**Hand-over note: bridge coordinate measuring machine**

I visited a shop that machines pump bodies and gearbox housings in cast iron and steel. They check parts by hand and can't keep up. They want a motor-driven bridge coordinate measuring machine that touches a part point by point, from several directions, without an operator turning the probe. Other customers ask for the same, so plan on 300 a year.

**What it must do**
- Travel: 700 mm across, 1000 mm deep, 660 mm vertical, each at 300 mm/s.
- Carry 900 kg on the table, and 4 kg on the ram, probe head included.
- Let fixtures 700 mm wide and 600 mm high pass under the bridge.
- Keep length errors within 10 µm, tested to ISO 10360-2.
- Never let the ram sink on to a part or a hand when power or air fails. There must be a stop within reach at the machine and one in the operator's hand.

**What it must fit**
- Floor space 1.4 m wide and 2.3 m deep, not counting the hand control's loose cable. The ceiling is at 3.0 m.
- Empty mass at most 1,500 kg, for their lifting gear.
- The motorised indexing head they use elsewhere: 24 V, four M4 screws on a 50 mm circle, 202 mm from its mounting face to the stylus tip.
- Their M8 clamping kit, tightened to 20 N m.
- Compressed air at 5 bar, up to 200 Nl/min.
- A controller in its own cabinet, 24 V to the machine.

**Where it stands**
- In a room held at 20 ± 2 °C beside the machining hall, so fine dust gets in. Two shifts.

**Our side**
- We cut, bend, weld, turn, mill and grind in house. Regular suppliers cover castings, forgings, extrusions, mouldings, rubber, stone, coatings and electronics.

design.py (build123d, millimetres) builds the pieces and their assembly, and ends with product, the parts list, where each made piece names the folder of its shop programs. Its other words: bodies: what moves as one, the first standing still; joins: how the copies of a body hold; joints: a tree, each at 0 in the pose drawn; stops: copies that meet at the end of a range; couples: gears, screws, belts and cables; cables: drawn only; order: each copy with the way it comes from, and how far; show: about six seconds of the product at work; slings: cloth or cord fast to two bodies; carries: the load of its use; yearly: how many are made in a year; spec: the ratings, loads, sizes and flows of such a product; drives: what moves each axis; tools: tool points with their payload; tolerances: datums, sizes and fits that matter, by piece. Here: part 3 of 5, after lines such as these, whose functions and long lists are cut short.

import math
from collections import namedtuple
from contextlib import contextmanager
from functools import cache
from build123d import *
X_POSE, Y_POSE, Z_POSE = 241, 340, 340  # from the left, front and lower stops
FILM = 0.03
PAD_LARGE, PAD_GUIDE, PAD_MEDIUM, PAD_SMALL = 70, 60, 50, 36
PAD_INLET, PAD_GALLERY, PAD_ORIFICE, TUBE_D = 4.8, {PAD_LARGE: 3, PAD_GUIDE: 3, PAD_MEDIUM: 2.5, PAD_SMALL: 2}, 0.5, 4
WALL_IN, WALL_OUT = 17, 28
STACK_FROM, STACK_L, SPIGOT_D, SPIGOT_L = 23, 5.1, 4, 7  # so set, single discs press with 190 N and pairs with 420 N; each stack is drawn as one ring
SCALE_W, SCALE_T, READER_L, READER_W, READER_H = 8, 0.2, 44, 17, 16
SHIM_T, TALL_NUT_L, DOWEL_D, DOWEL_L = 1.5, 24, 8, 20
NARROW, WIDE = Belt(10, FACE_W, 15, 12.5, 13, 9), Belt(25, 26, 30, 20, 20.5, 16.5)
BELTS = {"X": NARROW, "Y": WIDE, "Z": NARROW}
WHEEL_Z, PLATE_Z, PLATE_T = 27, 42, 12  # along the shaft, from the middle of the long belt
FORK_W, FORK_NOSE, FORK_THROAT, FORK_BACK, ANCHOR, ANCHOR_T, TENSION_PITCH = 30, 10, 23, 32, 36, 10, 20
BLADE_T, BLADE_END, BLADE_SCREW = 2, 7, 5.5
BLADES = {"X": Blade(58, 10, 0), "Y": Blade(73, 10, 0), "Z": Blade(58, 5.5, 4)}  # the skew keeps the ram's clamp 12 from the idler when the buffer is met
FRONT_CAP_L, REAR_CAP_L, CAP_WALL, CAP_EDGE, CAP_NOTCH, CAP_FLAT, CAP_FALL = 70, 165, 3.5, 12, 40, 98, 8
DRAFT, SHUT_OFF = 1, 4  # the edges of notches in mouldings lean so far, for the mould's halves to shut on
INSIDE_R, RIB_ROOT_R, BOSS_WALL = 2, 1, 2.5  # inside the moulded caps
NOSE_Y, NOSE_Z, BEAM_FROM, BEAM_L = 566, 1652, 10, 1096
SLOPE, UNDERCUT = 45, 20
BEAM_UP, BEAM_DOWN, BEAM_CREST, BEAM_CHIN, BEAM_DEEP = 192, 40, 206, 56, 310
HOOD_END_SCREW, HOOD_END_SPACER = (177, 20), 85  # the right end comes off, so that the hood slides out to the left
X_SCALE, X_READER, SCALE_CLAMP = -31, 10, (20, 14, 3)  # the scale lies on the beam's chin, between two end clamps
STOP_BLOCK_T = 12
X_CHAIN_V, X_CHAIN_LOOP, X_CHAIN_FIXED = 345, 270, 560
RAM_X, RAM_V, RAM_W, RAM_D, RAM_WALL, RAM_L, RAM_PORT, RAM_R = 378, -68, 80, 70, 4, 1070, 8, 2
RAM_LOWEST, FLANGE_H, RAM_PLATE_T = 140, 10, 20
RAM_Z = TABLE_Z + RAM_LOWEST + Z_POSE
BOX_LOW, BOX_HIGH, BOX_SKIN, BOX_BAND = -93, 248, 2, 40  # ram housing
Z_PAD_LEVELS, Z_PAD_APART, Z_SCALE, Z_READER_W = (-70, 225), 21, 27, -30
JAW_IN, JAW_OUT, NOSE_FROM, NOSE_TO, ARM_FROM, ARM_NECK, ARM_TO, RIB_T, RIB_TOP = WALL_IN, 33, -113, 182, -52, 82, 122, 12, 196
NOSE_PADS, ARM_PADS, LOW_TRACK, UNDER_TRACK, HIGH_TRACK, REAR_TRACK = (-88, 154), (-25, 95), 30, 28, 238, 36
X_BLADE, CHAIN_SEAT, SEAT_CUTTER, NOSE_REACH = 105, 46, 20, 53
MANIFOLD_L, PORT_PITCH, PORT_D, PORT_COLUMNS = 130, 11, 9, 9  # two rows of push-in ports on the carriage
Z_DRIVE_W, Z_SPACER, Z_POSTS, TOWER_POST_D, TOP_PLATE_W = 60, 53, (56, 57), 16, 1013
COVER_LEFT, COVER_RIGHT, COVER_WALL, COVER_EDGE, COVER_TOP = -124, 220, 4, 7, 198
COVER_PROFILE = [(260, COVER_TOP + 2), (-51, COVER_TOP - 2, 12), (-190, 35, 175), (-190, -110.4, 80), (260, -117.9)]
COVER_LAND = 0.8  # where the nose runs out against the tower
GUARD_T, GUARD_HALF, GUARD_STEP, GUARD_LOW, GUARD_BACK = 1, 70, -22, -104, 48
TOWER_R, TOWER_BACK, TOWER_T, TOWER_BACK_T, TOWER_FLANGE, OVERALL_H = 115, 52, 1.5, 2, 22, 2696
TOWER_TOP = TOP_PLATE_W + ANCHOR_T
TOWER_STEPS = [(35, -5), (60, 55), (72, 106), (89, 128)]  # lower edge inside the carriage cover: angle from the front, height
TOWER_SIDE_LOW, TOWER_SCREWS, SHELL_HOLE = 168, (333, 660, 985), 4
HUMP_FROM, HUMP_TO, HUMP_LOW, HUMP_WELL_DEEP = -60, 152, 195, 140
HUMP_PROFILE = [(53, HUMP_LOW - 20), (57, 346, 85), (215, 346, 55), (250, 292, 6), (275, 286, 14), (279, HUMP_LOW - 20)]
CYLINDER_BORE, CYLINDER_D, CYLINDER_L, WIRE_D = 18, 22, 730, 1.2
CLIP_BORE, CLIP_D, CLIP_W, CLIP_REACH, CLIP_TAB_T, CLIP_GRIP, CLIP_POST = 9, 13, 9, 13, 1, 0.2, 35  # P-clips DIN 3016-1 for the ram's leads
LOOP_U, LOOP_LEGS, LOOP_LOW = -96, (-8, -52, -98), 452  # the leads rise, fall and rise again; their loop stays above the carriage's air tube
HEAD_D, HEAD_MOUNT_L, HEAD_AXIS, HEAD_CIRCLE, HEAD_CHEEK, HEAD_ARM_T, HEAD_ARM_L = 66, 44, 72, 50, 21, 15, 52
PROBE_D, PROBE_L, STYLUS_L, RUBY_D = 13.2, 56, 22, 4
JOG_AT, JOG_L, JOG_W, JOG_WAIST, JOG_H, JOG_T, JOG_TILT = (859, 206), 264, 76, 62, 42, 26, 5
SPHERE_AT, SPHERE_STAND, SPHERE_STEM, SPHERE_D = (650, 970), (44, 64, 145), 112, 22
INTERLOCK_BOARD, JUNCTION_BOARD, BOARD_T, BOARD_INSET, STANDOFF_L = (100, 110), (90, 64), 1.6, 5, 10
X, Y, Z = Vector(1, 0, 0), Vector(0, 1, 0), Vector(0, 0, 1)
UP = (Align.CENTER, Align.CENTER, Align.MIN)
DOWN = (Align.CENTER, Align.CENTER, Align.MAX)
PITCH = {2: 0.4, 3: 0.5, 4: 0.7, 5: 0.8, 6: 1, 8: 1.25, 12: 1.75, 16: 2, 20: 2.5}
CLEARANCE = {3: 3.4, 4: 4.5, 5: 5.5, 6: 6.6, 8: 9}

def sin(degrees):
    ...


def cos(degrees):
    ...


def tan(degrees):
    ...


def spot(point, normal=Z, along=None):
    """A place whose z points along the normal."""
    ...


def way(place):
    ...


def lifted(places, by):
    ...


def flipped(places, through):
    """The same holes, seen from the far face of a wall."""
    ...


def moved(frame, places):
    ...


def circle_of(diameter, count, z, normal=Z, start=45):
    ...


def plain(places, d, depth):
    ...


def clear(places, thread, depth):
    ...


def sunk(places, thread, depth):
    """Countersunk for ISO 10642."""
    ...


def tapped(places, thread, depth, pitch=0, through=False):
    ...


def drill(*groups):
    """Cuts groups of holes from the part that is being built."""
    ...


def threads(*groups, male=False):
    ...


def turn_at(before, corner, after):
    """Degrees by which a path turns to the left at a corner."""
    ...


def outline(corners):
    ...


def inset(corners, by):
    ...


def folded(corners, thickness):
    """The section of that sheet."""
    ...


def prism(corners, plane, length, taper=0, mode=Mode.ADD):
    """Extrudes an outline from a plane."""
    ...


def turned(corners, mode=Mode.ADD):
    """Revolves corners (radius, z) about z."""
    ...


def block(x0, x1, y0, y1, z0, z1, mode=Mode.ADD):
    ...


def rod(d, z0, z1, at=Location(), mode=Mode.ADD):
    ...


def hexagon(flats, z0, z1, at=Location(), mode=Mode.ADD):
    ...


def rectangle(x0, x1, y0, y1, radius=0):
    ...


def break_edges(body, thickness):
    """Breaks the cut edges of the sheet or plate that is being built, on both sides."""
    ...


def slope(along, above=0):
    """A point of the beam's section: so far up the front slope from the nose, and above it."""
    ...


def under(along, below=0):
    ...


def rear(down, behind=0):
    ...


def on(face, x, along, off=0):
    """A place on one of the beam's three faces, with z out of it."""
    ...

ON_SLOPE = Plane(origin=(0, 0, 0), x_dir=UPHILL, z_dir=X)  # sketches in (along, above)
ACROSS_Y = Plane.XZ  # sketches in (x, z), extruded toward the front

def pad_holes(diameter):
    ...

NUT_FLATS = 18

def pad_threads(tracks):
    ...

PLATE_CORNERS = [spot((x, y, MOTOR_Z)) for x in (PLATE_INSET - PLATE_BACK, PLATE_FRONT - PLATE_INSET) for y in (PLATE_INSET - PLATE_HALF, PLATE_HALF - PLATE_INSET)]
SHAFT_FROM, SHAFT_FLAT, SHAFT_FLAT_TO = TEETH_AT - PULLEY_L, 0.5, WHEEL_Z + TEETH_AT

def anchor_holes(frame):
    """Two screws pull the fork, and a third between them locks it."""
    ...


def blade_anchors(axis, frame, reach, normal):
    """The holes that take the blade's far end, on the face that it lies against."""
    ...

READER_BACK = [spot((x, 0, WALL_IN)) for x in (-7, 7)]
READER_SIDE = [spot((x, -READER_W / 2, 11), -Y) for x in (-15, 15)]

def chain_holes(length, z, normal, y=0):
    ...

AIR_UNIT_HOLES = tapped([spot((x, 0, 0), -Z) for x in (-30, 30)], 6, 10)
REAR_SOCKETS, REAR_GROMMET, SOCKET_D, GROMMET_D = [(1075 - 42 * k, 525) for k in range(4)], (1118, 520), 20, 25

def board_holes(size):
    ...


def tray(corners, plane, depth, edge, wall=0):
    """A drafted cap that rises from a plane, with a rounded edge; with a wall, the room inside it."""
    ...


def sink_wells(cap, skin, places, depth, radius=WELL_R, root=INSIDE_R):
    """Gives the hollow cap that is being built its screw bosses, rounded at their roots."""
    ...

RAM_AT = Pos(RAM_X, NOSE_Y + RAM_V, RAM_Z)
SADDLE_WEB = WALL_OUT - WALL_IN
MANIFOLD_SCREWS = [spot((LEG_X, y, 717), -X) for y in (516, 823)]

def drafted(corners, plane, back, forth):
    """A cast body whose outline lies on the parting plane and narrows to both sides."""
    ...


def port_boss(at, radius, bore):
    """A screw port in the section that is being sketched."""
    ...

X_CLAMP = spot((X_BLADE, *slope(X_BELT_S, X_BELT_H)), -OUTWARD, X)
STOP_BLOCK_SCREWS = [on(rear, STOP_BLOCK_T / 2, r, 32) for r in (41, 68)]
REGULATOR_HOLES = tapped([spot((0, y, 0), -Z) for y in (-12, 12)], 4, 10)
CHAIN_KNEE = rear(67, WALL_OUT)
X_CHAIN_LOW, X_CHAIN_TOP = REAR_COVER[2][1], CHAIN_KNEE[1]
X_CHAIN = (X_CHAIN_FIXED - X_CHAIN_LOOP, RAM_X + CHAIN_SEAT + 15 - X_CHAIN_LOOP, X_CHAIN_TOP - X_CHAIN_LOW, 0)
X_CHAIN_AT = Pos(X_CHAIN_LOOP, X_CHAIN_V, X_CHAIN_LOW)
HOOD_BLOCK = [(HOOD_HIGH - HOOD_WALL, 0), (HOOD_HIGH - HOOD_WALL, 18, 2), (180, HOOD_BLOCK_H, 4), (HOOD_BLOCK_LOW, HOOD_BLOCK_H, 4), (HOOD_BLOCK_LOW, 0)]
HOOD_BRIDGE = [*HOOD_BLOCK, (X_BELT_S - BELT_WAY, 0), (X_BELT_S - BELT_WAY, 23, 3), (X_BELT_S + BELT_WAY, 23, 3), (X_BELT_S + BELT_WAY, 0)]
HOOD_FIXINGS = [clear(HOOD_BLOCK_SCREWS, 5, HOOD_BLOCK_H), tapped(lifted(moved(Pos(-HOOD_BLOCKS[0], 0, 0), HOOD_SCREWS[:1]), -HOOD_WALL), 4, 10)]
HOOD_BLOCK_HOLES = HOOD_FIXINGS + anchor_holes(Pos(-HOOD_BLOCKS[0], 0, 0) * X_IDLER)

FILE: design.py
HOOD_BRIDGE_HOLES = HOOD_FIXINGS + [tapped([spot((ANCHOR_T, *slope(*HOOD_END_SCREW)), X)], 5, ANCHOR_T, through=True)]


def make_hood_block():
    """Carries the hood on the left, and anchors the tensioner."""
    with BuildPart() as support:
        prism(HOOD_BLOCK, ON_SLOPE, ANCHOR_T)
        drill(*HOOD_BLOCK_HOLES)
    return support.part


def make_hood_bridge():
    """Carries the hood and its end on the right; both runs of the endless belt pass under one arch."""
    with BuildPart() as support:
        prism(HOOD_BRIDGE, ON_SLOPE, ANCHOR_T)
        drill(*HOOD_BRIDGE_HOLES)
    return support.part


STOP_BUFFER, STOP_SWITCH = rear(54, 24), rear(29, 22)
STOP_BLOCK = [(*rear(r, h), 2) for r, h in ((19, 0), (76, 0), (76, 32), (19, 32))]
STOP_BLOCK_HOLES = [clear(STOP_BLOCK_SCREWS, 5, 32), tapped([spot((STOP_BLOCK_T, *STOP_BUFFER), X)], 6, STOP_BLOCK_T, through=True), tapped([spot((STOP_BLOCK_T, *STOP_SWITCH), X)], 8, STOP_BLOCK_T, 1, True)]


def make_stop_block():
    with BuildPart() as stop:
        prism(STOP_BLOCK, Plane.YZ, STOP_BLOCK_T)
        drill(*STOP_BLOCK_HOLES)
    return stop.part


# ================================================================ carriage, tower and ram
BOX_U, BOX_V = RAM_W / 2 + WALL_OUT, RAM_D / 2 + WALL_OUT
BOX_STOCK = 2
X_NOSE_TRACKS = [on(face, u, along) * Rot(0, 0, 180 * (u > 0)) for face, along in ((slope, LOW_TRACK), (under, UNDER_TRACK)) for u in NOSE_PADS]
X_HIGH_TRACKS, X_REAR_TRACKS = ([on(face, u, along) * Rot(0, 0, 180 * (u > 0)) for u in ARM_PADS] for face, along in ((slope, HIGH_TRACK), (rear, REAR_TRACK)))


def ram_tracks(side):
    """The pads on the rear and right faces locate the ram; those across from them are sprung."""
    low, high = Z_PAD_LEVELS
    return [*[spot((u, RAM_V + side * RAM_D / 2, w), Y * side, Z * (1 if w == low else -1)) for u, w in ((-Z_PAD_APART, low), (Z_PAD_APART, low), (0, high))],
            *[spot((side * RAM_W / 2, RAM_V, w), X * side, Z * (1 if w == low else -1)) for w in (low, high)]]


Z_GUIDE_TRACKS, Z_PRELOAD_TRACKS = ram_tracks(1), ram_tracks(-1)
NOSE_JAWS = [slope(NOSE_REACH, JAW_IN), slope(NOSE_REACH, JAW_OUT), (-21, slope(0, JAW_OUT)[1] + 2.3), (-21, -27.5), under(42, JAW_OUT + 5), under(42, JAW_IN), (-7, -15.5), (-7, 17)]
CREST_JAWS = [slope(201, JAW_OUT), slope(201, JAW_IN), slope(272, JAW_IN), rear(-8, JAW_IN), rear(62, JAW_IN), rear(62, JAW_OUT), rear(-25, JAW_OUT), slope(281, JAW_OUT)]
ARM = [slope(30, 48), slope(201, 48), slope(201, WALL_OUT), slope(216, WALL_OUT), slope(216, 64), slope(46, 64)]
ARM_TOP, ARM_FLAT = 218, (165, 245)
RIB = [(-12, 70), slope(208, 56), (slope(208, 56)[0], RIB_TOP), (-12, RIB_TOP)]
Z_BELT_U = BOX_U + BOX_SKIN + Z_SPACER - PLATE_Z
Z_DRIVE = spot((Z_BELT_U, RAM_V, Z_DRIVE_W), X, -Z)
Z_IDLER = spot((Z_BELT_U, RAM_V, TOP_PLATE_W - ANCHOR), X, Z)
RAM_TOP = FLANGE_H + RAM_L
Z_CLAMP = spot((Z_BELT_U, 0, RAM_TOP + RAM_PLATE_T / 2 - BLADES["Z"].skew), X, -Z)
X_ANCHORS = blade_anchors("X", X_CLAMP, 1, -1)
X_READER_AT = spot((X_READER, BEAM_CHIN, X_SCALE), -Y, X)
ARM_SEAT_W = X_SCALE - READER_W / 2
ARM_SEAT = rectangle(X_READER - READER_L / 2 - 3, X_READER + READER_L / 2 + 3, 0, 70, SEAT_CUTTER / 2)
ARM_SCREWS = [spot((X_READER + u, 20, ARM_SEAT_W), -Z) for u in (-14, 14)]
CHAIN_BRACKET_SCREWS = [on(rear, CHAIN_SEAT + u, 46, WALL_OUT) for u in (-8, 8)]
HUMP_WELLS = [spot((u, 200, ARM_TOP)) for u in (10, 60)]
POST_PLACES = [spot((i * Z_POSTS[0], RAM_V + j * Z_POSTS[1], BOX_HIGH)) for i in (-1, 1) for j in (-1, 1)]
Z_BUFFER_U = -BOX_U + 6
COVER_MOUNTS = [spot((side * (BOX_U - 5), RAM_V + v, BOX_LOW), -Z) for side in (-1, 1) for v in (-26, 26)]
BACK_SPACERS = [spot((u, RAM_V + BOX_V, Z_PAD_LEVELS[1]), Y) for u in (-40, 40)]
Z_READER_AT = spot((-RAM_W / 2, RAM_V + Z_SCALE, Z_READER_W), -X, Z)
Z_SEAT_U, Z_SEAT_TOP = -RAM_W / 2 - WALL_IN - SHIM_T, Z_READER_W + READER_L / 2 + 3
Z_SEAT = rectangle(Z_SEAT_U, Z_SEAT_U + SEAT_CUTTER + 1, RAM_V + Z_SCALE - READER_W / 2 - SEAT_CUTTER / 2, RAM_V + Z_SCALE + READER_W / 2 + SEAT_CUTTER / 2, SEAT_CUTTER / 2)
LEFT_WALL = -BOX_U - BOX_SKIN
CARRIAGE_BOARD_AT = spot((LEFT_WALL - STANDOFF_L, RAM_V + 5, 170), -X, Y)
CARRIAGE_BOARD_POSTS = lifted(moved(CARRIAGE_BOARD_AT, board_holes(JUNCTION_BOARD)), -BOARD_T - STANDOFF_L)
CARRIAGE_MANIFOLD_AT = spot((LEFT_WALL, RAM_V - 42, 25), -X, Z)
CARRIAGE_MANIFOLD_SCREWS = [spot((side * (MANIFOLD_L / 2 - 7), 0, 20)) for side in (-1, 1)]
MANIFOLD_PORTS = [spot(((k - (PORT_COLUMNS - 1) / 2) * PORT_PITCH, side * PORT_PITCH / 2, 20)) for k in range(PORT_COLUMNS) for side in (-1, 1)]
SIDE_WALL = SADDLE_WEB + BOX_SKIN
TUBE_LEVELS, NOSE_TUBE_WAY, CREST_TUBE_WAY = (62, 92), spot((20, -2, 0), Y), spot((35, 200, ARM_TOP))
Z_DRIVE_SEATS = lifted(moved(Z_DRIVE, PLATE_CORNERS), -PLATE_T - Z_SPACER)
CARRIAGE_TRACKS = X_NOSE_TRACKS + X_HIGH_TRACKS + X_REAR_TRACKS + Z_GUIDE_TRACKS + Z_PRELOAD_TRACKS
CARRIAGE_HOLES = [pad_threads(CARRIAGE_TRACKS), tapped(CHAIN_BRACKET_SCREWS, 4, WALL_OUT - JAW_IN, through=True), tapped(ARM_SCREWS, 4, 16, through=True),
                  tapped(X_ANCHORS, 5, WALL_OUT - JAW_IN, through=True), tapped(HUMP_WELLS, 5, 17, through=True),
                  tapped(POST_PLACES + [spot((Z_BUFFER_U, RAM_V + 30, BOX_HIGH))], 6, 14), tapped(COVER_MOUNTS, 4, 12), tapped(BACK_SPACERS, 4, SADDLE_WEB, through=True),
                  tapped(Z_DRIVE_SEATS, 6, SIDE_WALL, through=True),
                  clear(lifted(moved(Z_READER_AT, READER_BACK), SIDE_WALL), 3, SIDE_WALL), tapped(CARRIAGE_BOARD_POSTS, 3, SIDE_WALL + 4, through=True),
                  tapped(lifted(moved(CARRIAGE_MANIFOLD_AT, CARRIAGE_MANIFOLD_SCREWS), -20), 4, SIDE_WALL + 3, through=True), plain([spot((LEFT_WALL, RAM_V - 5, w), -X) for w in TUBE_LEVELS], 25, SIDE_WALL),
                  plain([NOSE_TUBE_WAY], 18, 15), plain([CREST_TUBE_WAY], 18, 17)]
# Seats that an end mill cuts with its flank: the side that it comes from, the seat as a line of the section, and how far along the beam it reaches
CARRIAGE_SEATS = [(-1, slope, -12, 66, LEFT_WALL - 3), (-1, under, -20, 58, LEFT_WALL - 3), (-1, slope, 227, 292, ARM_PADS[0] + 14), (-1, rear, -32, 74, ARM_PADS[0] + 14),
                  (1, slope, -12, 66, X_BLADE - 19), (1, under, -20, 58, NOSE_PADS[1] - 20), (1, slope, 227, 292, ARM_PADS[1] - 14), (1, rear, -32, 74, CHAIN_SEAT - 17)]
BOX_BANDS = rectangle(-BOX_U, BOX_U, RAM_V - BOX_V, RAM_V + BOX_V, 3)


def carriage_skin():
    """The ram housing, the jaws round the beam's nose, and the ribbed arm over its crest."""
    grown = BOX_SKIN + 0.6
    with BuildPart() as skin:
        add(drafted(rectangle(RAM_V - BOX_V - grown, RAM_V + BOX_V + grown, BOX_LOW - BOX_STOCK - 1, BOX_HIGH + BOX_STOCK + 1, 3), Plane.YZ, -LEFT_WALL, -LEFT_WALL))
        add(drafted(NOSE_JAWS, Plane.YZ, -NOSE_FROM, NOSE_TO))
        add(drafted(CREST_JAWS, Plane.YZ, -ARM_FROM, ARM_TO))
        add(drafted(ARM, Plane.YZ, -ARM_FROM, ARM_NECK))
        add(drafted(RIB, Plane.YZ, RIB_T / 2, RIB_T / 2))
    return skin.part


def carriage_room():
    with BuildPart() as room:
        u, v = RAM_W / 2 + WALL_IN, RAM_D / 2 + WALL_IN
        prism(rectangle(-u, u, RAM_V - v, RAM_V + v, 15), Plane.XY.offset(BOX_LOW - 5), BOX_HIGH - BOX_LOW + 10)
    return room.part


def make_carriage():
    with BuildPart() as carriage:
        add(carriage_skin())
        add(carriage_room(), mode=Mode.SUBTRACT)
        for end, side in ((BOX_LOW, -1), (BOX_HIGH, 1)):  # both ends are faced, and a band round each seats the lock nuts
            block(-80, 80, RAM_V - 80, RAM_V + 80, end, end + side * 10, Mode.SUBTRACT)
            band = outline(inset(BOX_BANDS, -6)) - outline(BOX_BANDS)
            prism(band.face(), Plane.XY.offset(min(end, end - side * BOX_BAND)), BOX_BAND, mode=Mode.SUBTRACT)
        prism(ARM_SEAT, Plane.XY.offset(ARM_SEAT_W - 20), 20, mode=Mode.SUBTRACT)  # both readers have milled seats
        prism(Z_SEAT, Plane.XY.offset(BOX_LOW), Z_SEAT_TOP - BOX_LOW, mode=Mode.SUBTRACT)
        block(ARM_FROM, ARM_TO, *ARM_FLAT, ARM_TOP, ARM_TOP + 10, Mode.SUBTRACT)
        for side, face, start, end, reach in CARRIAGE_SEATS:
            seat = [face(start - SEAT_CUTTER / 2, WALL_OUT), face(end + SEAT_CUTTER / 2, WALL_OUT), face(end + SEAT_CUTTER / 2, WALL_OUT + SEAT_CUTTER), face(start - SEAT_CUTTER / 2, WALL_OUT + SEAT_CUTTER)]
            prism([(*point, SEAT_CUTTER / 2) for point in seat], Plane.YZ.offset(reach - 200 * (side < 0)), 200, mode=Mode.SUBTRACT)
        drill(*CARRIAGE_HOLES)
    return carriage.part


BRACKET_T, ARM_T, ARM_SLOT = 2, 5, 1.5
READER_ARM = rectangle(X_READER - READER_L / 2, X_READER + READER_L / 2, 11, BEAM_CHIN - 5, 3)

READER_ARM_SLOTS = [rectangle(u - CLEARANCE[4] / 2, u + CLEARANCE[4] / 2, v - CLEARANCE[4] / 2 - ARM_SLOT, v + CLEARANCE[4] / 2 + ARM_SLOT, 2) for u, v, _ in (place.position for place in ARM_SCREWS)]
READER_ARM_HOLES = [clear(lifted(moved(X_READER_AT, READER_SIDE), ARM_T), 3, ARM_T)]


def make_reader_arm():
    """A short, stiff shelf under the nose jaw; its slots set the reader 0.8 from the scale and square to it."""
    with BuildPart() as arm:
        prism(READER_ARM, Plane.XY.offset(ARM_SEAT_W - ARM_T), ARM_T)
        for slot in READER_ARM_SLOTS:
            prism(slot, Plane.XY.offset(ARM_SEAT_W - ARM_T), ARM_T, mode=Mode.SUBTRACT)
        drill(*READER_ARM_HOLES)
    return arm.part


CHAIN_BRACKET, CHAIN_BRACKET_W = [rear(34, WALL_OUT), CHAIN_KNEE, (X_CHAIN_V + 16, X_CHAIN_TOP)], 30
X_CHAIN_SCREWS = lifted(moved(Pos(-RAM_X, 0, 0) * X_CHAIN_AT, chain_holes(X_CHAIN[1], X_CHAIN[2], Z)), BRACKET_T)
CHAIN_BRACKET_HOLES = [clear(lifted(CHAIN_BRACKET_SCREWS, BRACKET_T) + X_CHAIN_SCREWS, 4, BRACKET_T)]


def make_chain_bracket():
    with BuildPart() as bracket:
        prism(folded(CHAIN_BRACKET, BRACKET_T), Plane.YZ.offset(CHAIN_SEAT - CHAIN_BRACKET_W / 2), CHAIN_BRACKET_W)
        drill(*CHAIN_BRACKET_HOLES)
    return bracket.part


GUARD_FRONT, GUARD_NOTCH = COVER_MOUNTS[1].position.Y - 8, (RAM_W / 2 + 4, RAM_V + RAM_D / 2 + 3)
RAM_GUARD = [(GUARD_BACK, GUARD_LOW), (GUARD_STEP, GUARD_LOW), (GUARD_STEP, BOX_LOW), (GUARD_FRONT, BOX_LOW)]
RAM_GUARD_HOLES = [clear(lifted(COVER_MOUNTS[1::2], GUARD_T), 4, GUARD_T)]


def make_ram_guard():
    """Shuts the slot by which the carriage cover is pushed over the ram."""
    with BuildPart() as guard:
        prism(folded(RAM_GUARD, GUARD_T), Plane.YZ.offset(-GUARD_HALF), 2 * GUARD_HALF)
        block(-GUARD_NOTCH[0], GUARD_NOTCH[0], GUARD_FRONT, GUARD_NOTCH[1], GUARD_LOW, BOX_LOW, Mode.SUBTRACT)
        drill(*RAM_GUARD_HOLES)
    return guard.part


TOWER_POST_L = TOP_PLATE_W - BOX_HIGH
TOWER_POST_HOLES = [tapped([spot((0, 0, 0), -Z), spot((0, 0, TOWER_POST_L))], 6, 16)]


def make_tower_post():
    """Hexagon bar, so that a spanner tightens it on its stud."""
    with BuildPart() as post:
        hexagon(TOWER_POST_D, 0, TOWER_POST_L)
        drill(*TOWER_POST_HOLES)
    return post.part


def tower_plan(radius, back, corner=0):
    return [(-radius, back, corner), (-radius, RAM_V - radius, radius), (radius, RAM_V - radius, radius), (radius, back, corner)]


TOP_PLATE = tower_plan(TOWER_R - 5, TOWER_BACK - TOWER_BACK_T, 4)
TOWER_CAP_WELLS = [spot((0, RAM_V + v, TOWER_TOP)) for v in (-80, 90)]
TOWER_BACK_SCREWS = [spot((u, TOWER_BACK, TOP_PLATE_W + ANCHOR_T / 2), Y) for u in (-70, 70)]
Z_HOME, Z_HOME_CABLE = (-64, RAM_V + 8), (-85, -5)
TOWER_CLIP_AT = spot((LOOP_U + CLIP_REACH, sum(LOOP_LEGS[:2]) / 2, TOP_PLATE_W), -Z, -X)
TOP_PLATE_HOLES = [clear(lifted(POST_PLACES, TOWER_POST_L + ANCHOR_T), 6, ANCHOR_T), *anchor_holes(Z_IDLER), clear([spot((0, RAM_V, TOWER_TOP))], 5, ANCHOR_T),
                   tapped([spot((Z_BUFFER_U, RAM_V + 30, TOWER_TOP))], 6, ANCHOR_T, through=True), tapped([spot((*Z_HOME, TOWER_TOP))], 8, ANCHOR_T, 1, True),
                   tapped(TOWER_CAP_WELLS, 5, ANCHOR_T, through=True), plain([spot((*Z_HOME_CABLE, TOWER_TOP))], 8, ANCHOR_T), tapped(lifted(TOWER_BACK_SCREWS, -TOWER_BACK_T), 4, 10),
                   tapped(flipped([TOWER_CLIP_AT], ANCHOR_T), 4, ANCHOR_T, through=True)]


def make_top_plate():
    with BuildPart() as plate:
        prism(TOP_PLATE, Plane.XY.offset(TOP_PLATE_W), ANCHOR_T)
        drill(*TOP_PLATE_HOLES)
    return plate.part


SHELL_SCREWS = [spot((side * TOWER_R, TOWER_BACK - 12, w), X * side) for side in (-1, 1) for w in TOWER_SCREWS]
SHELL_PLAN = [(u, v, r - TOWER_T) if r else (u, v) for u, v, r in tower_plan(TOWER_R, TOWER_BACK)]


def make_tower_shell():
    with BuildPart() as shell:
        angles, levels = zip(*TOWER_STEPS)
        bottom = Plane.XY.offset(levels[0])
        prism(folded(SHELL_PLAN, TOWER_T), bottom, TOWER_TOP - levels[0])
        for angle, level in zip(angles, (*levels[1:], TOWER_SIDE_LOW)):
            u, v = 2 * TOWER_R * sin(angle), RAM_V - 2 * TOWER_R * cos(angle)
            prism([(0, RAM_V), (u, v), (u, TOWER_BACK + 1), (-u, TOWER_BACK + 1), (-u, v)], bottom, level - levels[0], mode=Mode.SUBTRACT)
        break_edges(shell, TOWER_T)
        drill(plain(SHELL_SCREWS, SHELL_HOLE, TOWER_T))
    return shell.part


BACK_HALF, BACK_LOW = TOWER_R - TOWER_T, COVER_TOP + 3
BACK_PLAN = [(BACK_HALF, TOWER_BACK - TOWER_FLANGE), (BACK_HALF, TOWER_BACK), (-BACK_HALF, TOWER_BACK), (-BACK_HALF, TOWER_BACK - TOWER_FLANGE)]
BACK_SPACER_L = TOWER_BACK - TOWER_BACK_T - RAM_V - BOX_V
BACK_WINDOW = rectangle(55, 100, 235, 275, 8)
TOWER_BACK_HOLES = [plain(lifted(SHELL_SCREWS, -TOWER_T), 2.8, TOWER_BACK_T), plain(TOWER_BACK_SCREWS + lifted(BACK_SPACERS, BACK_SPACER_L + TOWER_BACK_T), 5, TOWER_BACK_T)]


def make_tower_back():
    with BuildPart() as back:
        prism(folded(BACK_PLAN, TOWER_BACK_T), Plane.XY.offset(BACK_LOW), TOWER_TOP - BACK_LOW)
        prism(BACK_WINDOW, ACROSS_Y.offset(-TOWER_BACK), TOWER_BACK_T, mode=Mode.SUBTRACT)
        drill(*TOWER_BACK_HOLES)
    return back.part


TOWER_CAP_H = OVERALL_H - NOSE_Z - TOWER_TOP


def tower_cap_skin(wall=0):
    return tray(tower_plan(TOWER_R, TOWER_BACK, 12), Plane.XY.offset(TOWER_TOP), TOWER_CAP_H, 10, wall)


def make_tower_cap():
    skin = tower_cap_skin()
    with BuildPart() as cap:
        add(skin)
        add(tower_cap_skin(CAP_WALL), mode=Mode.SUBTRACT)
        sink_wells(cap, skin, TOWER_CAP_WELLS, TOWER_CAP_H)
    return cap.part


def barrel(profile, left, right, widest, draw, edge, wall):
    """A cover's body: a profile across the beam between two drafted cheeks, which are furthest apart at the point widest."""
    with BuildPart() as body:
        prism(inset(profile, wall), Plane.YZ.offset(left - 10), right - left + 20)
        for side, u in ((-1, left), (1, right)):
            normal = X * side * cos(DRAFT) + draw * sin(DRAFT)
            split(bisect_by=Plane(Vector(u, *widest) - normal * wall, z_dir=normal), keep=Keep.BOTTOM)
        cheeks = body.faces().sort_by(Axis.X)
        fillet([e for face in (cheeks[0], cheeks[-1]) for e in face.edges().sort_by(Axis((0, 0, 0), draw))[1:]], edge - wall)
    return body.part


def carriage_cover_skin(wall=0):
    return barrel(COVER_PROFILE, COVER_LEFT, COVER_RIGHT, (60, 0), -Y, COVER_EDGE, wall)


COVER_BACK = 196
TRIM_CREST = slope(186, 45)
TRIM_RUN = (TRIM_CREST[1] - TRIM_CREST[0] - 4 / sin(SLOPE)) / (1 - tan(SHUT_OFF))  # from there back to 4 above the beam's slope
COVER_TRIM = [(50, -200), (50, -24), (-4, -4), (-4, 2), slope(53, 4), slope(53, 22), slope(84, 46), slope(125, 49), TRIM_CREST, (TRIM_CREST[0] + TRIM_RUN, TRIM_CREST[1] + TRIM_RUN * tan(SHUT_OFF)),
              (COVER_BACK - 7, COVER_BACK - 1.3), (COVER_BACK - 7, 280), (300, 280), (300, -200)]
COVER_FALL = (COVER_PROFILE[4][1] - COVER_PROFILE[3][1]) / (COVER_PROFILE[4][0] - COVER_PROFILE[3][0])
COVER_SCREWS = [spot((u, v, COVER_PROFILE[3][1] + COVER_FALL * (v - COVER_PROFILE[3][0])), -Z) for u, v, _ in (place.position for place in COVER_MOUNTS)]


def cover_notches():
    """The cheeks stand clear of the beam and the hood, and the floor has a slot for the ram."""
    half, front = RAM_W / 2 + 4, RAM_V - RAM_D / 2 - 4
    mouth = half + (60 - front) * tan(SHUT_OFF)
    with BuildPart() as notches:
        prism(COVER_TRIM, Plane.YZ.offset(COVER_LEFT - 80), COVER_RIGHT - COVER_LEFT + 160)
        prism([(-mouth, 60), (-half, front, 5), (half, front, 5), (mouth, 60)], Plane.XY.offset(COVER_TRIM[0][1]), 110)
    return notches.part


def cover_land(opening):
    """Seen from the front: what lies above the line on the round nose that runs a land's width outside the tower's opening."""
    front, knee, radius = COVER_PROFILE[2]
    middle = knee - radius * tan(abs(turn_at(*COVER_PROFILE[1:4])) / 2)
    rim = outline(inset(opening, -COVER_LAND))
    line = []
    for u in range(-70, 71, 10):
        v = rim.intersect(Edge.make_line((u, front), (u, RAM_V))).vertices().sort_by(Axis.Y)[0].Y
        line.append((u, middle + math.sqrt(radius ** 2 - (front + radius - v) ** 2)))
    run_out = [(line[-1][0] + 10, line[-1][1] + 16), (0, COVER_TOP), (line[0][0] - 10, line[0][1] + 16)]
    with BuildSketch() as land:
        with BuildLine():
            Spline(line)
            Polyline(line[-1], *run_out, line[0])
        make_face()
    return land.sketch


def make_carriage_cover(drilled=True):
    gap = TOWER_R + 0.5
    with BuildPart() as cover:
        add(carriage_cover_skin())
        add(carriage_cover_skin(COVER_WALL), mode=Mode.SUBTRACT)
        add(cover_notches(), mode=Mode.SUBTRACT)
        tower = [(-gap - 3, 300), (-gap, RAM_V - gap, gap - 1), (gap, RAM_V - gap, gap - 1), (gap + 2, TOWER_BACK), (HUMP_TO + 1, TOWER_BACK), (HUMP_TO + 4, 300)]
        prism(tower, Plane.XY.offset(-12), 230, mode=Mode.SUBTRACT)
        prism(cover_land(tower), ACROSS_Y.offset(-RAM_V), TOWER_R + 10, mode=Mode.SUBTRACT)
        if drilled:
            drill(sunk(COVER_SCREWS, 4, COVER_WALL + 0.5))
    return cover.part


def hump_skin(wall=0):
    with BuildPart() as skin:
        add(barrel(HUMP_PROFILE, HUMP_FROM, HUMP_TO, (0, HUMP_LOW), Z, 5.5, wall))
        if not wall:
            block(1 - TOWER_R, HUMP_FROM + 2, TOWER_BACK + 10, COVER_BACK - 7, HUMP_LOW, COVER_TOP)  # closes the carriage cover behind the tower
            fillet([edge for edge in skin.edges(Select.NEW).filter_by(Axis.Y) if edge.center().Z > HUMP_LOW + 1], INSIDE_R)
        split(bisect_by=Plane.XY.offset(HUMP_LOW), keep=Keep.TOP)
    return skin.part


def hump_notch():
    """The carriage's rib and the cables pass into the tower."""
    left, right, top = -47, 101, 272
    flare = (top - HUMP_LOW) * tan(SHUT_OFF)
    with BuildPart() as notch:
        prism([(left - flare, HUMP_LOW), (right + flare, HUMP_LOW), (right, top, 8), (left, top, 8)], ACROSS_Y.offset(-66), 200)
    return notch.part


def make_rear_hood():
    skin = hump_skin()
    with BuildPart() as hood:
        add(skin)
        add(hump_skin(CAP_WALL), mode=Mode.SUBTRACT)
        sink_wells(hood, skin, HUMP_WELLS, HUMP_WELL_DEEP, root=RIB_ROOT_R)
        add(hump_notch(), mode=Mode.SUBTRACT)
    return hood.part


RAM_PORTS = [(i * (RAM_W / 2 - RAM_PORT), j * (RAM_D / 2 - RAM_PORT)) for i in (-1, 1) for j in (-1, 1)]
RAM_LOWER, RAM_UPPER = [spot((*port, FLANGE_H), -Z) for port in RAM_PORTS], [spot((*port, RAM_TOP)) for port in RAM_PORTS]
RAM_HOLES = [tapped(RAM_LOWER + RAM_UPPER, 5, 16, through=True)]


def ram_section():
    with BuildSketch() as section:
        RectangleRounded(RAM_W, RAM_D, RAM_R)
        RectangleRounded(RAM_W - 2 * RAM_WALL, RAM_D - 2 * RAM_WALL, 4, mode=Mode.SUBTRACT)
        for port in RAM_PORTS:
            port_boss(port, 6, 4.2)
    return section.sketch


def make_ram():
    with BuildPart() as ram:
        prism(ram_section(), Plane.XY.offset(FLANGE_H), RAM_L)
        drill(*RAM_HOLES)
    return ram.part


RAM_EAR = Z_BELT_U - NARROW.clamp_half - BLADE_T
Z_ANCHORS = blade_anchors("Z", Z_CLAMP, -1, 1)
RAM_PLATE = [(-74, -42, 6), (RAM_EAR, -42, 2), (RAM_EAR, -20, 2), (44, -20, 7), (44, 42, 4), (-74, 42, 6)]
RAM_PLATE_TOP = RAM_TOP + RAM_PLATE_T
TEE_AT = spot((0, 30, RAM_PLATE_TOP))
RAM_CLIP_SEAT = spot((-66, LOOP_LEGS[2] - RAM_V + CLIP_REACH, RAM_PLATE_TOP), Z, -Y)
RAM_CLIP_AT = RAM_CLIP_SEAT * Pos(0, 0, CLIP_POST)
RAM_PLATE_HOLES = [clear(lifted(RAM_UPPER, RAM_PLATE_T), 5, RAM_PLATE_T), tapped([spot((0, 0, RAM_PLATE_TOP))], 16, RAM_PLATE_T, 1, True),
                   plain([spot((-23, 0, RAM_PLATE_TOP))], 10, RAM_PLATE_T), tapped([TEE_AT], 5, 10), tapped([RAM_CLIP_SEAT], 4, 10), tapped(Z_ANCHORS, 5, 10)]


def make_ram_plate():
    with BuildPart() as plate:
        prism(RAM_PLATE, Plane.XY.offset(RAM_TOP), RAM_PLATE_T)
        drill(*RAM_PLATE_HOLES)
    return plate.part


HEAD_SCREWS = circle_of(HEAD_CIRCLE, 4, 0, Z, 0)
HEAD_FLANGE = rectangle(-RAM_W / 2 - 1, RAM_W / 2 + 1, -RAM_D / 2 - 1, RAM_D / 2 + 1, 8)
HEAD_FLANGE_HOLES = [clear(lifted(HEAD_SCREWS, FLANGE_H), 4, FLANGE_H), plain([spot((0, 0, FLANGE_H))], 20, FLANGE_H), sunk(lifted(RAM_LOWER, FLANGE_H), 5, FLANGE_H)]


def make_head_flange():
    with BuildPart() as flange:
        prism(HEAD_FLANGE, Plane.XY, FLANGE_H)
        drill(*HEAD_FLANGE_HOLES)
    return flange.part


def make_balance_cylinder():
    """z = 0 under the ram's top plate. Air under the top cap lifts the ram."""
    with BuildPart() as cylinder:
        rod(CYLINDER_D, -CYLINDER_L, 0)
        rod(16, 0, RAM_PLATE_T)
        rod(CYLINDER_BORE, -CYLINDER_L, -10, mode=Mode.SUBTRACT)
        rod(WIRE_D + 0.1, -10, RAM_PLATE_T, mode=Mode.SUBTRACT)  # the wire's jewel
        rod(3, -10, RAM_PLATE_T, Pos(0, 4.5, 0), Mode.SUBTRACT)
    return cylinder.part


WIRE_L = NOSE_Z + TOP_PLATE_W - (RAM_Z - Z_POSE + RAM_TOP) + 20


def make_balance_piston():
    """z = 0 under the tower's top plate."""
    with BuildPart() as piston:
        rod(5, 0, ANCHOR_T + 7)
        hexagon(10, -12, 0)
        rod(WIRE_D, -WIRE_L, -12)
        rod(CYLINDER_BORE - 0.06, -WIRE_L - 20, -WIRE_L)
    return piston.part


# ================================================================ head, probe and what stands on the table
HEAD_THREADS, PROBE_SOCKET, STYLUS_SOCKET = tapped(HEAD_SCREWS, 4, 8), tapped([spot((0, 0, -HEAD_ARM_L), -Z)], 8, 6), tapped([spot((0, 0, -PROBE_L), -Z)], 2, 4)
HEAD_AXIS_AT = RAM_AT * Pos(0, 0, -HEAD_AXIS)
TIP = HEAD_AXIS_AT * Pos(0, 0, -HEAD_ARM_L - PROBE_L - STYLUS_L + RUBY_D / 2)


def make_head_mount():
    with BuildPart() as mount:
        turned([(0, 0), (HEAD_D / 2, 0, 1), (HEAD_D / 2, -HEAD_MOUNT_L, 1), (15.05, -HEAD_MOUNT_L), (15.05, 8 - HEAD_MOUNT_L), (20.05, 8 - HEAD_MOUNT_L), (20.05, 16.2 - HEAD_MOUNT_L), (0, 16.2 - HEAD_MOUNT_L)])
        drill(HEAD_THREADS)
    return mount.part


def make_head_body():
    """About the tilt axis, with a flat cheek for the arm."""
    top, across = HEAD_AXIS - HEAD_MOUNT_L, spot((0, 0, 0), -X)
    with BuildPart() as body:
        turned([(0, top - 0.1), (HEAD_D / 2, top - 0.1, 1), (HEAD_D / 2, -24, 18), (0, -24)])
        block(-HEAD_D, HEAD_D, 26, HEAD_D, -HEAD_D, top - 2, Mode.SUBTRACT)  # room for the probe when it points up
        prism(rectangle(-HEAD_D, HEAD_D, -HEAD_D, top), Plane.YZ.offset(-HEAD_CHEEK - 20), 20, mode=Mode.SUBTRACT)
        turned([(0, top - 1), (15, top - 1), (15, top + 8.1), (20, top + 8.1), (20, top + 16.1), (0, top + 16.1)])
        rod(24.1, HEAD_CHEEK - 8, HEAD_CHEEK, across, Mode.SUBTRACT)
        rod(32.1, HEAD_CHEEK - 16.2, HEAD_CHEEK - 8, across, Mode.SUBTRACT)
    return body.part


def make_head_arm():
    radius, across = HEAD_AXIS - HEAD_MOUNT_L - 1, spot((0, 0, 0), -X)
    with BuildPart() as arm:
        prism([(-radius - 7, radius, radius), (-17, -HEAD_ARM_L, 12), (17, -HEAD_ARM_L, 12), (radius + 7, radius, radius)], Plane.YZ.offset(-HEAD_CHEEK - 0.1 - HEAD_ARM_T), HEAD_ARM_T)
        fillet(arm.faces().sort_by(Axis.X)[0].edges(), 7)
        prism([(-HEAD_CHEEK - 3, -9), (9, -9, 9), (9, 9, 9), (-HEAD_CHEEK - 3, 9)], Plane.XY.offset(-HEAD_ARM_L + 2), HEAD_ARM_L - 37)
        rod(16, -HEAD_ARM_L, 2 - HEAD_ARM_L)
        rod(24, HEAD_CHEEK - 9, HEAD_CHEEK + 1, across)
        rod(32, HEAD_CHEEK - 16.1, HEAD_CHEEK - 8.1, across)
        drill(PROBE_SOCKET)
    return arm.part


def make_touch_probe():
    with BuildPart() as probe:
        turned([(0, 5), (4, 5), (4, 0), (PROBE_D / 2, 0), (PROBE_D / 2, -22), (5, -28), (5, 6 - PROBE_L), (3, -PROBE_L), (0, -PROBE_L)])
        drill(STYLUS_SOCKET)
    return probe.part


def make_stylus():
    with BuildPart() as stylus:
        turned([(0, 3), (1, 3), (1, 0), (2, 0), (2, -6), (1, -10), (1, RUBY_D - STYLUS_L - 1), (0, RUBY_D - STYLUS_L - 1)])
        with Locations((0, 0, RUBY_D / 2 - STYLUS_L)):
            Sphere(RUBY_D / 2)
    return stylus.part


STAND_W, STAND_D, STAND_H = SPHERE_STAND
SPHERE_STAND_SIDE = [(-STAND_D / 2, 0, 1), (STAND_D / 2, 0, 1), (STAND_D / 2, STAND_H, 2), (4, STAND_H, 2), (-STAND_D / 2, STAND_H - 24, 2)]
SPHERE_STAND_WINDOW = rectangle(-22, 22, 10, 63, 9)
SPHERE_SEAT = spot((0, 18, STAND_H))
SPHERE_STAND_HOLES = [tapped([SPHERE_SEAT], 8, 14), clear([spot((0, 0, 0), -Z)], 8, SPHERE_STAND_WINDOW[0][1])]


def make_sphere_stand():
    with BuildPart() as stand:
        prism(SPHERE_STAND_SIDE, Plane.YZ.offset(-STAND_W / 2), STAND_W)
        prism(SPHERE_STAND_WINDOW, Plane.YZ.offset(-STAND_W / 2), STAND_W, mode=Mode.SUBTRACT)
        drill(*SPHERE_STAND_HOLES)
    return stand.part


def make_reference_sphere():
    with BuildPart() as sphere:
        turned([(0, -10), (4, -10), (4, 0), (9, 0), (9, SPHERE_STEM - 28), (4, SPHERE_STEM - 22), (4, SPHERE_STEM), (0, SPHERE_STEM)])
        with Locations((0, 0, SPHERE_STEM)):
            Sphere(SPHERE_D / 2)
    return sphere.part


JOG_FACE = Pos(0, 0, JOG_H) * Rot(JOG_TILT, 0, 0)
JOG_HEAD_Y = (JOG_W - JOG_L) / 2
JOG_STICK, JOG_STOP, JOG_KNOB = JOG_FACE * Pos(0, 93, 0), JOG_FACE * Pos(0, JOG_HEAD_Y, 0), JOG_FACE * Pos(8, -16, 0)
JOG_SLEEVE, JOG_SLEEVE_L, JOG_COLLAR_H = JOG_FACE * spot((0, -JOG_L / 2, -JOG_T / 2 - 3), -Y), 45, 9


def make_jog_case():
    """A round head for the stop, a waist for the hand, and a square tail for the joystick; it leans on a tall foot."""
    side = [(JOG_WAIST / 2, JOG_HEAD_Y), (JOG_WAIST / 2, 10, 200), (JOG_W / 2, 70, 200), (JOG_W / 2, JOG_L / 2, 14)]
    with BuildPart() as case:
        with BuildSketch(Plane(JOG_FACE)):
            add(outline(side + [(-x, *rest) for x, *rest in side[::-1]]))
            with Locations((0, JOG_HEAD_Y)):
                Circle(JOG_W / 2)
        extrude(amount=-JOG_T)
        fillet(case.edges().filter_by(Plane(JOG_FACE)), 4)
        prism(rectangle(-30, 30, 52, 118, 8), Plane.XY, JOG_H - 10)
        rod(50, 0, JOG_H - JOG_T, Pos(0, JOG_HEAD_Y, 0))
        rod(20, 0, 14, JOG_KNOB)  # speed knob
        stick = [(0, 0), (24, 0), (8, 24), (6, 30), (15, 34, 6), (16, 62, 10), (0, 62)]
        add(JOG_STICK * turned(stick, Mode.PRIVATE))
    return case.part


def make_jog_keys():
    with BuildPart() as keys:
        prism(rectangle(-25, 25, -56, 64, 5), Plane(JOG_FACE), 0.8)
        for y, rows in ((32, 4), (-44, 1)):
            with Locations(JOG_FACE * Pos(0, y, 0)):
                with GridLocations(15, 15, 3, rows):
                    Box(11, 11, 2.5, align=UP)
        rod(22, 0, 1, JOG_KNOB, Mode.SUBTRACT)
    return keys.part


def make_jog_sleeve():
    with BuildPart() as sleeve:
        turned([(4, 0), (7, 0), (7, 20), (5.5, JOG_SLEEVE_L), (4, JOG_SLEEVE_L)])
    return sleeve.part


def make_mushroom(diameter, neck, height):
    with BuildPart() as head:
        turned([(0, 0), (neck / 2, 0), (neck / 2, height / 3), (diameter / 2, height / 3, 1), (diameter / 2, height, 5), (0, height)])
    return head.part


def make_stop_body():
    """22 mm panel hole; z = 0 on the panel's face."""
    with BuildPart() as body:
        rod(30, 1, 8)
        rod(22, -16, 1)
        rod(21, -44, -16)
    return body.part


# ================================================================ air supply
def make_air_unit():
    """Shut-off valve, two filters and a regulator in one row along x; z = 0 on the wall, y is up."""
    with BuildPart() as unit:
        block(-45, 45, -14, 14, 0, 14)
        for x in (-66, -22, 22, 66):
            prism(rectangle(x - 21, x + 21, -20, 20, 4), Plane.XY.offset(12), 42)
        rod(18, -95, 87, spot((0, 0, 33), X))
        rod(28, 20, 42, spot((-66, 0, 33), Y))  # shut-off knob
        rod(32, 20, 70, spot((66, 0, 33), -Y))  # regulator's knob
        drill(AIR_UNIT_HOLES, AIR_OUTLET)
    return unit.part


AIR_OUTLET, SWITCH_PORT = tapped([spot((87, 0, 33), X, -Z)], 12, 9, 1.5), tapped([spot((0, 18, 17), Y)], 8, 8, 1)


def make_filter_bowl():
    with BuildPart() as bowl:
        turned([(0, 0), (18, 0), (18, 76, 10), (5, 76), (5, 90), (0, 90)])
    return bowl.part


def make_gauge():
    with BuildPart() as gauge:
        turned([(0, 0), (7, 0), (7, 10), (21, 10, 2), (21, 32, 1), (19, 32), (19, 30), (0, 30)])
    return gauge.part


def make_solenoid_valve():
    with BuildPart() as valve:
        rod(12, -8, 0)
        block(-14, 14, -18, 18, 0, 60)
        block(-12, 12, 18, 58, 32, 58)  # coil
        drill(SWITCH_PORT)
    return valve.part


def make_pressure_switch():
    with BuildPart() as switch:
        rod(8, -7, 0)
        hexagon(19, 0, 14)
        rod(20, 14, 42)
    return switch.part


TEE_W, TEE_H = 20, 28
TEE_PORT = tapped([spot((TEE_W / 2, 0, 17), X)], 8, 8, 1)


def make_balance_tee():
    """Two push-in ports pass the air to the cylinder; the third takes the pressure switch."""
    with BuildPart() as tee:
        prism(rectangle(-TEE_W / 2, TEE_W / 2, -TEE_W / 2, TEE_W / 2, 2), Plane.XY, TEE_H)
        rod(5, -8, 0)
        drill(TEE_PORT, plain([spot((-TEE_W / 2, 0, 17), -X), spot((0, 0, TEE_H))], TUBE_D, 6))
    return tee.part


def make_regulator():
    with BuildPart() as regulator:
        prism(rectangle(-20, 20, -20, 20, 4), Plane.XY, 40)
        rod(30, 20, 58, spot((0, 0, 20), Y))  # knob
        drill(REGULATOR_HOLES)
    return regulator.part


LEG_MANIFOLD_L = MANIFOLD_SCREWS[1].position.Y - MANIFOLD_SCREWS[0].position.Y
LEG_MANIFOLD_HOLES = tapped([spot((x, 0, 0), -Z) for x in (0, LEG_MANIFOLD_L)], 4, 10)


def make_manifold(start, end, holes):
    with BuildPart() as manifold:
        prism(rectangle(-12, 12, 0, 20, 2), Plane.YZ.offset(start), end - start)
        drill(holes)
    return manifold.part


def make_carriage_manifold():
    with BuildPart() as manifold:
        add(make_manifold(-MANIFOLD_L / 2, MANIFOLD_L / 2, clear(CARRIAGE_MANIFOLD_SCREWS, 4, 20)))
        for port in MANIFOLD_PORTS:  # release rings
            rod(PORT_D, 0, 2, port)
        drill(plain(lifted(MANIFOLD_PORTS, 2), TUBE_D, 12), plain([spot((MANIFOLD_L / 2, 6, 10), X)], 6, 4))
    return manifold.part


def make_socket():
    with BuildPart() as socket:
        turned([(0, -18), (SOCKET_D / 2, -18), (SOCKET_D / 2, 0), (13, 0), (13, 3), (10, 3), (10, 14), (8, 14), (8, 2), (0, 2)])
    return socket.part


def make_grommet():
    with BuildPart() as grommet:
        r = GROMMET_D / 2
        turned([(r - 3, 2), (r + 3, 2), (r + 3, 0), (r, 0), (r, -CAP_WALL), (r + 1.2, -CAP_WALL), (r, -CAP_WALL - 2), (r - 3, -CAP_WALL - 2)])
    return grommet.part


def make_cable_clip():
    """z runs along its screw, and y along the leads, into which its rubber lining presses."""
    eye = spot((CLIP_REACH, 0, CLIP_D / 2), Y, X)
    with BuildPart() as clip:
        prism(rectangle(-CLIP_W / 2, CLIP_REACH + 2, -CLIP_W / 2, CLIP_W / 2, 2), Plane.XY, CLIP_TAB_T)
        rod(CLIP_D, -CLIP_W / 2 - 1, CLIP_W / 2 + 1, eye)
        rod(CLIP_BORE - 2 * CLIP_GRIP, -CLIP_W, CLIP_W, eye, Mode.SUBTRACT)
        drill(clear([spot((0, 0, CLIP_TAB_T))], 4, CLIP_TAB_T))
    return clip.part


# ================================================================ screws, nuts and spacers
KEY = {3: 2.5, 4: 3, 5: 4, 6: 5, 8: 6}
FLATS = {3: 5.5, 4: 7, 5: 8, 6: 10, 8: 13, 12: NUT_FLATS, 14: 21, 20: 30, 22: 27}


def make_screw(standard, d, length):
    with BuildPart() as screw:
        rod(d, -length, 0)
        if standard == "ISO4762":
            rod({3: 5.5, 4: 7, 5: 8.5, 6: 10, 8: 13}[d], 0, d)
            hexagon(KEY[d], 0.45 * d, d, mode=Mode.SUBTRACT)
        elif standard == "ISO7380":
            head = {4: 7.6, 5: 9.5, 6: 10.5}[d]
            turned([(0, 0), (head / 2, 0), (head / 2, 0.08 * d), (0.33 * head, 0.55 * d, 0.5 * d), (0, 0.55 * d)])
            hexagon({4: 2.5, 5: 3, 6: 4}[d], 0.2 * d, d, mode=Mode.SUBTRACT)
        elif standard == "ISO10642":
            Cone(d / 2, 1.12 * d, 0.62 * d, align=DOWN)
            hexagon({4: 2.5, 5: 3, 6: 4, 8: 5}[d], -0.44 * d, 0, mode=Mode.SUBTRACT)
        elif standard == "TAPPING":
            turned([(0, 0), (0.95 * d, 0), (0.95 * d, 0.75 * d, 0.5 * d), (0, 0.75 * d)])
            with Locations(Pos(0, 0, 0.75 * d), Pos(0, 0, 0.75 * d) * Rot(0, 0, 90)):
                Box(d, 0.2 * d, 0.8 * d, mode=Mode.SUBTRACT)
        elif standard == "ISO4026":
            hexagon(d / 2, -0.4 * length, 0, mode=Mode.SUBTRACT)
    return screw.part


def make_nut(d, height, flats=0):
    with BuildPart() as nut:
        hexagon(flats or FLATS[d], 0, height)
        rod(d, 0, height, mode=Mode.SUBTRACT)
    return nut.part


def make_dowel():
    with BuildPart() as dowel:
        rod(DOWEL_D, 0, DOWEL_L)
        chamfer(dowel.edges().filter_by(GeomType.CIRCLE), 0.8)
    return dowel.part


def make_standoff(d, length, stud, round_d=0):
    """A stud below and a tapped hole above; with a diameter, a rubber mount."""
    with BuildPart() as standoff:
        rod(round_d, 0, length) if round_d else hexagon(FLATS[d], 0, length)
        rod(d, -stud, 0)
        rod(d, length - min(length - 2, 2.5 * d), length, mode=Mode.SUBTRACT)
    return standoff.part


def standoff_threads(d, length, stud):
    return threads(tapped([spot((0, 0, length))], d, min(length - 2, 2.5 * d))) + stud_thread(d, 0, -stud)


def stud_thread(d, start, end, pitch=0):
    return [{"male": True, "d": d, "pitch": pitch or PITCH[d], "from": [0, 0, start], "to": [0, 0, end]}]


# ================================================================ where each piece goes, in the order of assembly
PLACES, BODIES, JOINS, ORDER, JOINTS, COUPLES, STOPS, DRIVES, SLINGS, STANDARD = {}, {"frame": []}, [], [], [], [], [], [], [], {}
BENCH = [ORDER]
HERE = [Location()]
CAP, BUTTON, FLUSH, SET = ("Screw", "ISO4762"), ("Button screw", "ISO7380"), ("Countersunk screw", "ISO10642"), ("Set screw", "ISO4026")
LOCKED_CAP, LOCKED_BUTTON, LOCKED_SET = ((*kind, "thread lock") for kind in (CAP, BUTTON, SET))  # for what turns, or clamps thin metal and moves; never in plastic


def numbers(vector):
    return [round(value, 4) for value in vector]


def put(piece, body, places):
    """Sets copies of a piece on a body, and gives their names."""
    known = PLACES.setdefault(piece, [])
    names = [f"{piece}-{len(known) + k + 1}" for k in range(len(places))]
    known += places
    BODIES.setdefault(body, []).extend(names)
    return names


def step(names, *moves):
    """moves: the way from their place outward; or a word, for what is laid in by hand."""
    if moves and isinstance(moves[0], str):
        BENCH[-1].append({"put": names, "in_place": moves[0]})
    elif len(moves) == 1:
        BENCH[-1].append({"put": names, "from": numbers(moves[0].normalized()), "travel": round(moves[0].length, 1)})
    else:
        BENCH[-1].append({"put": names, **({"path": [numbers(move) for move in moves]} if moves else {})})
    return names


def fit(piece, body, places, *moves):
    return step(put(piece, body, places), *moves)


def push(piece, body, places, travel, *approach):
    """Each copy comes along its own z, one after the other."""
    return [fit(piece, body, [place], way(place) * travel, *approach)[0] for place in places]


def screw_name(kind, d, length):
    name = ", ".join([f"{kind[0]} M{d}x{length}", *kind[2:]])
    STANDARD[name] = {"bought": f"{kind[1]} M{d}x{length}", "finish": "blackened steel" if kind[:2] in (CAP, SET) else "zinc steel"}
    return name


def screws(kind, d, length, body, places, *approach):
    return push(screw_name(kind, d, length), body, places, length + 2, *approach)


def join(ones, others, how):
    JOINS.extend([one, other, how] for one in ones for other in others)


@contextmanager
def aside(name, *moves):
    """What is fitted within is built on the bench first, and then comes as one."""
    BENCH.append([])
    yield
    ORDER.append({"group": name, "steps": BENCH.pop()})
    if moves:
        step(["@" + name], *moves)


def hinge(name, body, place, **more):
    JOINTS.append({"name": name, "type": "hinge", "on": body, "moves": name, "at": numbers(place.position), "axis": numbers(way(place)), **more})


def pad_screws(body, guides, preloads=(), springs="Paired disc springs", nut="Lock nut M12x1"):
    """The screws are set to the film, not tightened; their lock nuts hold them."""
    push("Pad screw", body, guides, 35)
    for track in preloads:
        with aside(f"preload {len(PLACES.get('Plunger', [])) + 1}", way(track) * 35):
            fit("Plunger", body, [track])
            push(springs, body, lifted([track], STACK_FROM), 10)
            push("Preload screw", body, [track], 18)
    push(nut, body, lifted([*guides, *preloads], WALL_OUT), 14)


def dowels(holder, seats):
    """Pressed half into the lower piece; the upper one is a push fit on them."""
    join(push("Dowel", "bridge", lifted(seats, -DOWEL_L / 2), DOWEL_L), holder, "press")


PAD_NAMES = {PAD_LARGE: "Large air pad", PAD_GUIDE: "Guide air pad", PAD_MEDIUM: "Medium air pad", PAD_SMALL: "Small air pad"}


def pad(diameter, body, track, *moves):
    with aside(f"pad {len(PLACES.get('Hose barb', [])) + 1}", *moves):
        fit(PAD_NAMES[diameter], body, lifted([track], FILM))
        push("Hose barb", body, moved(track * Pos(0, 0, FILM), pad_holes(diameter)[0].places), 8)


def pads(diameter, body, tracks, travel, lift=0):
    """Each is pushed in between track and wall, with its air inlet ahead; or lifted on to a ball that is there."""
    for track in tracks:
        pad(diameter, body, track, *([way(track) * -lift] if lift else []), Plane(track).x_dir * -travel)


def scale_clamp(body, tape_at, length, *moves):
    return fit("Scale clamp", body, [tape_at * Pos((length - SCALE_CLAMP[0]) / 2, 0, 0)], *moves)


def tape_scale(axis, body, holder, tape_at, length, *moves):
    """The tape floats on its soft adhesive backing and grows as steel does, from the one clamp that is bonded to it."""
    tape = fit(f"{axis} scale", body, [tape_at], *moves)
    join(tape, holder, "glue")
    join(scale_clamp(body, tape_at, length, *moves), holder + tape, "glue")


def sized(piece, axis):
    return f"Wide {piece.lower()}" if BELTS[axis] is WIDE else piece


def set_screw(body, hub, bore, length, z):
    screws(LOCKED_SET, 4, length, body, [hub * spot((bore / 2 - SHAFT_FLAT + length, 0, z), X)])
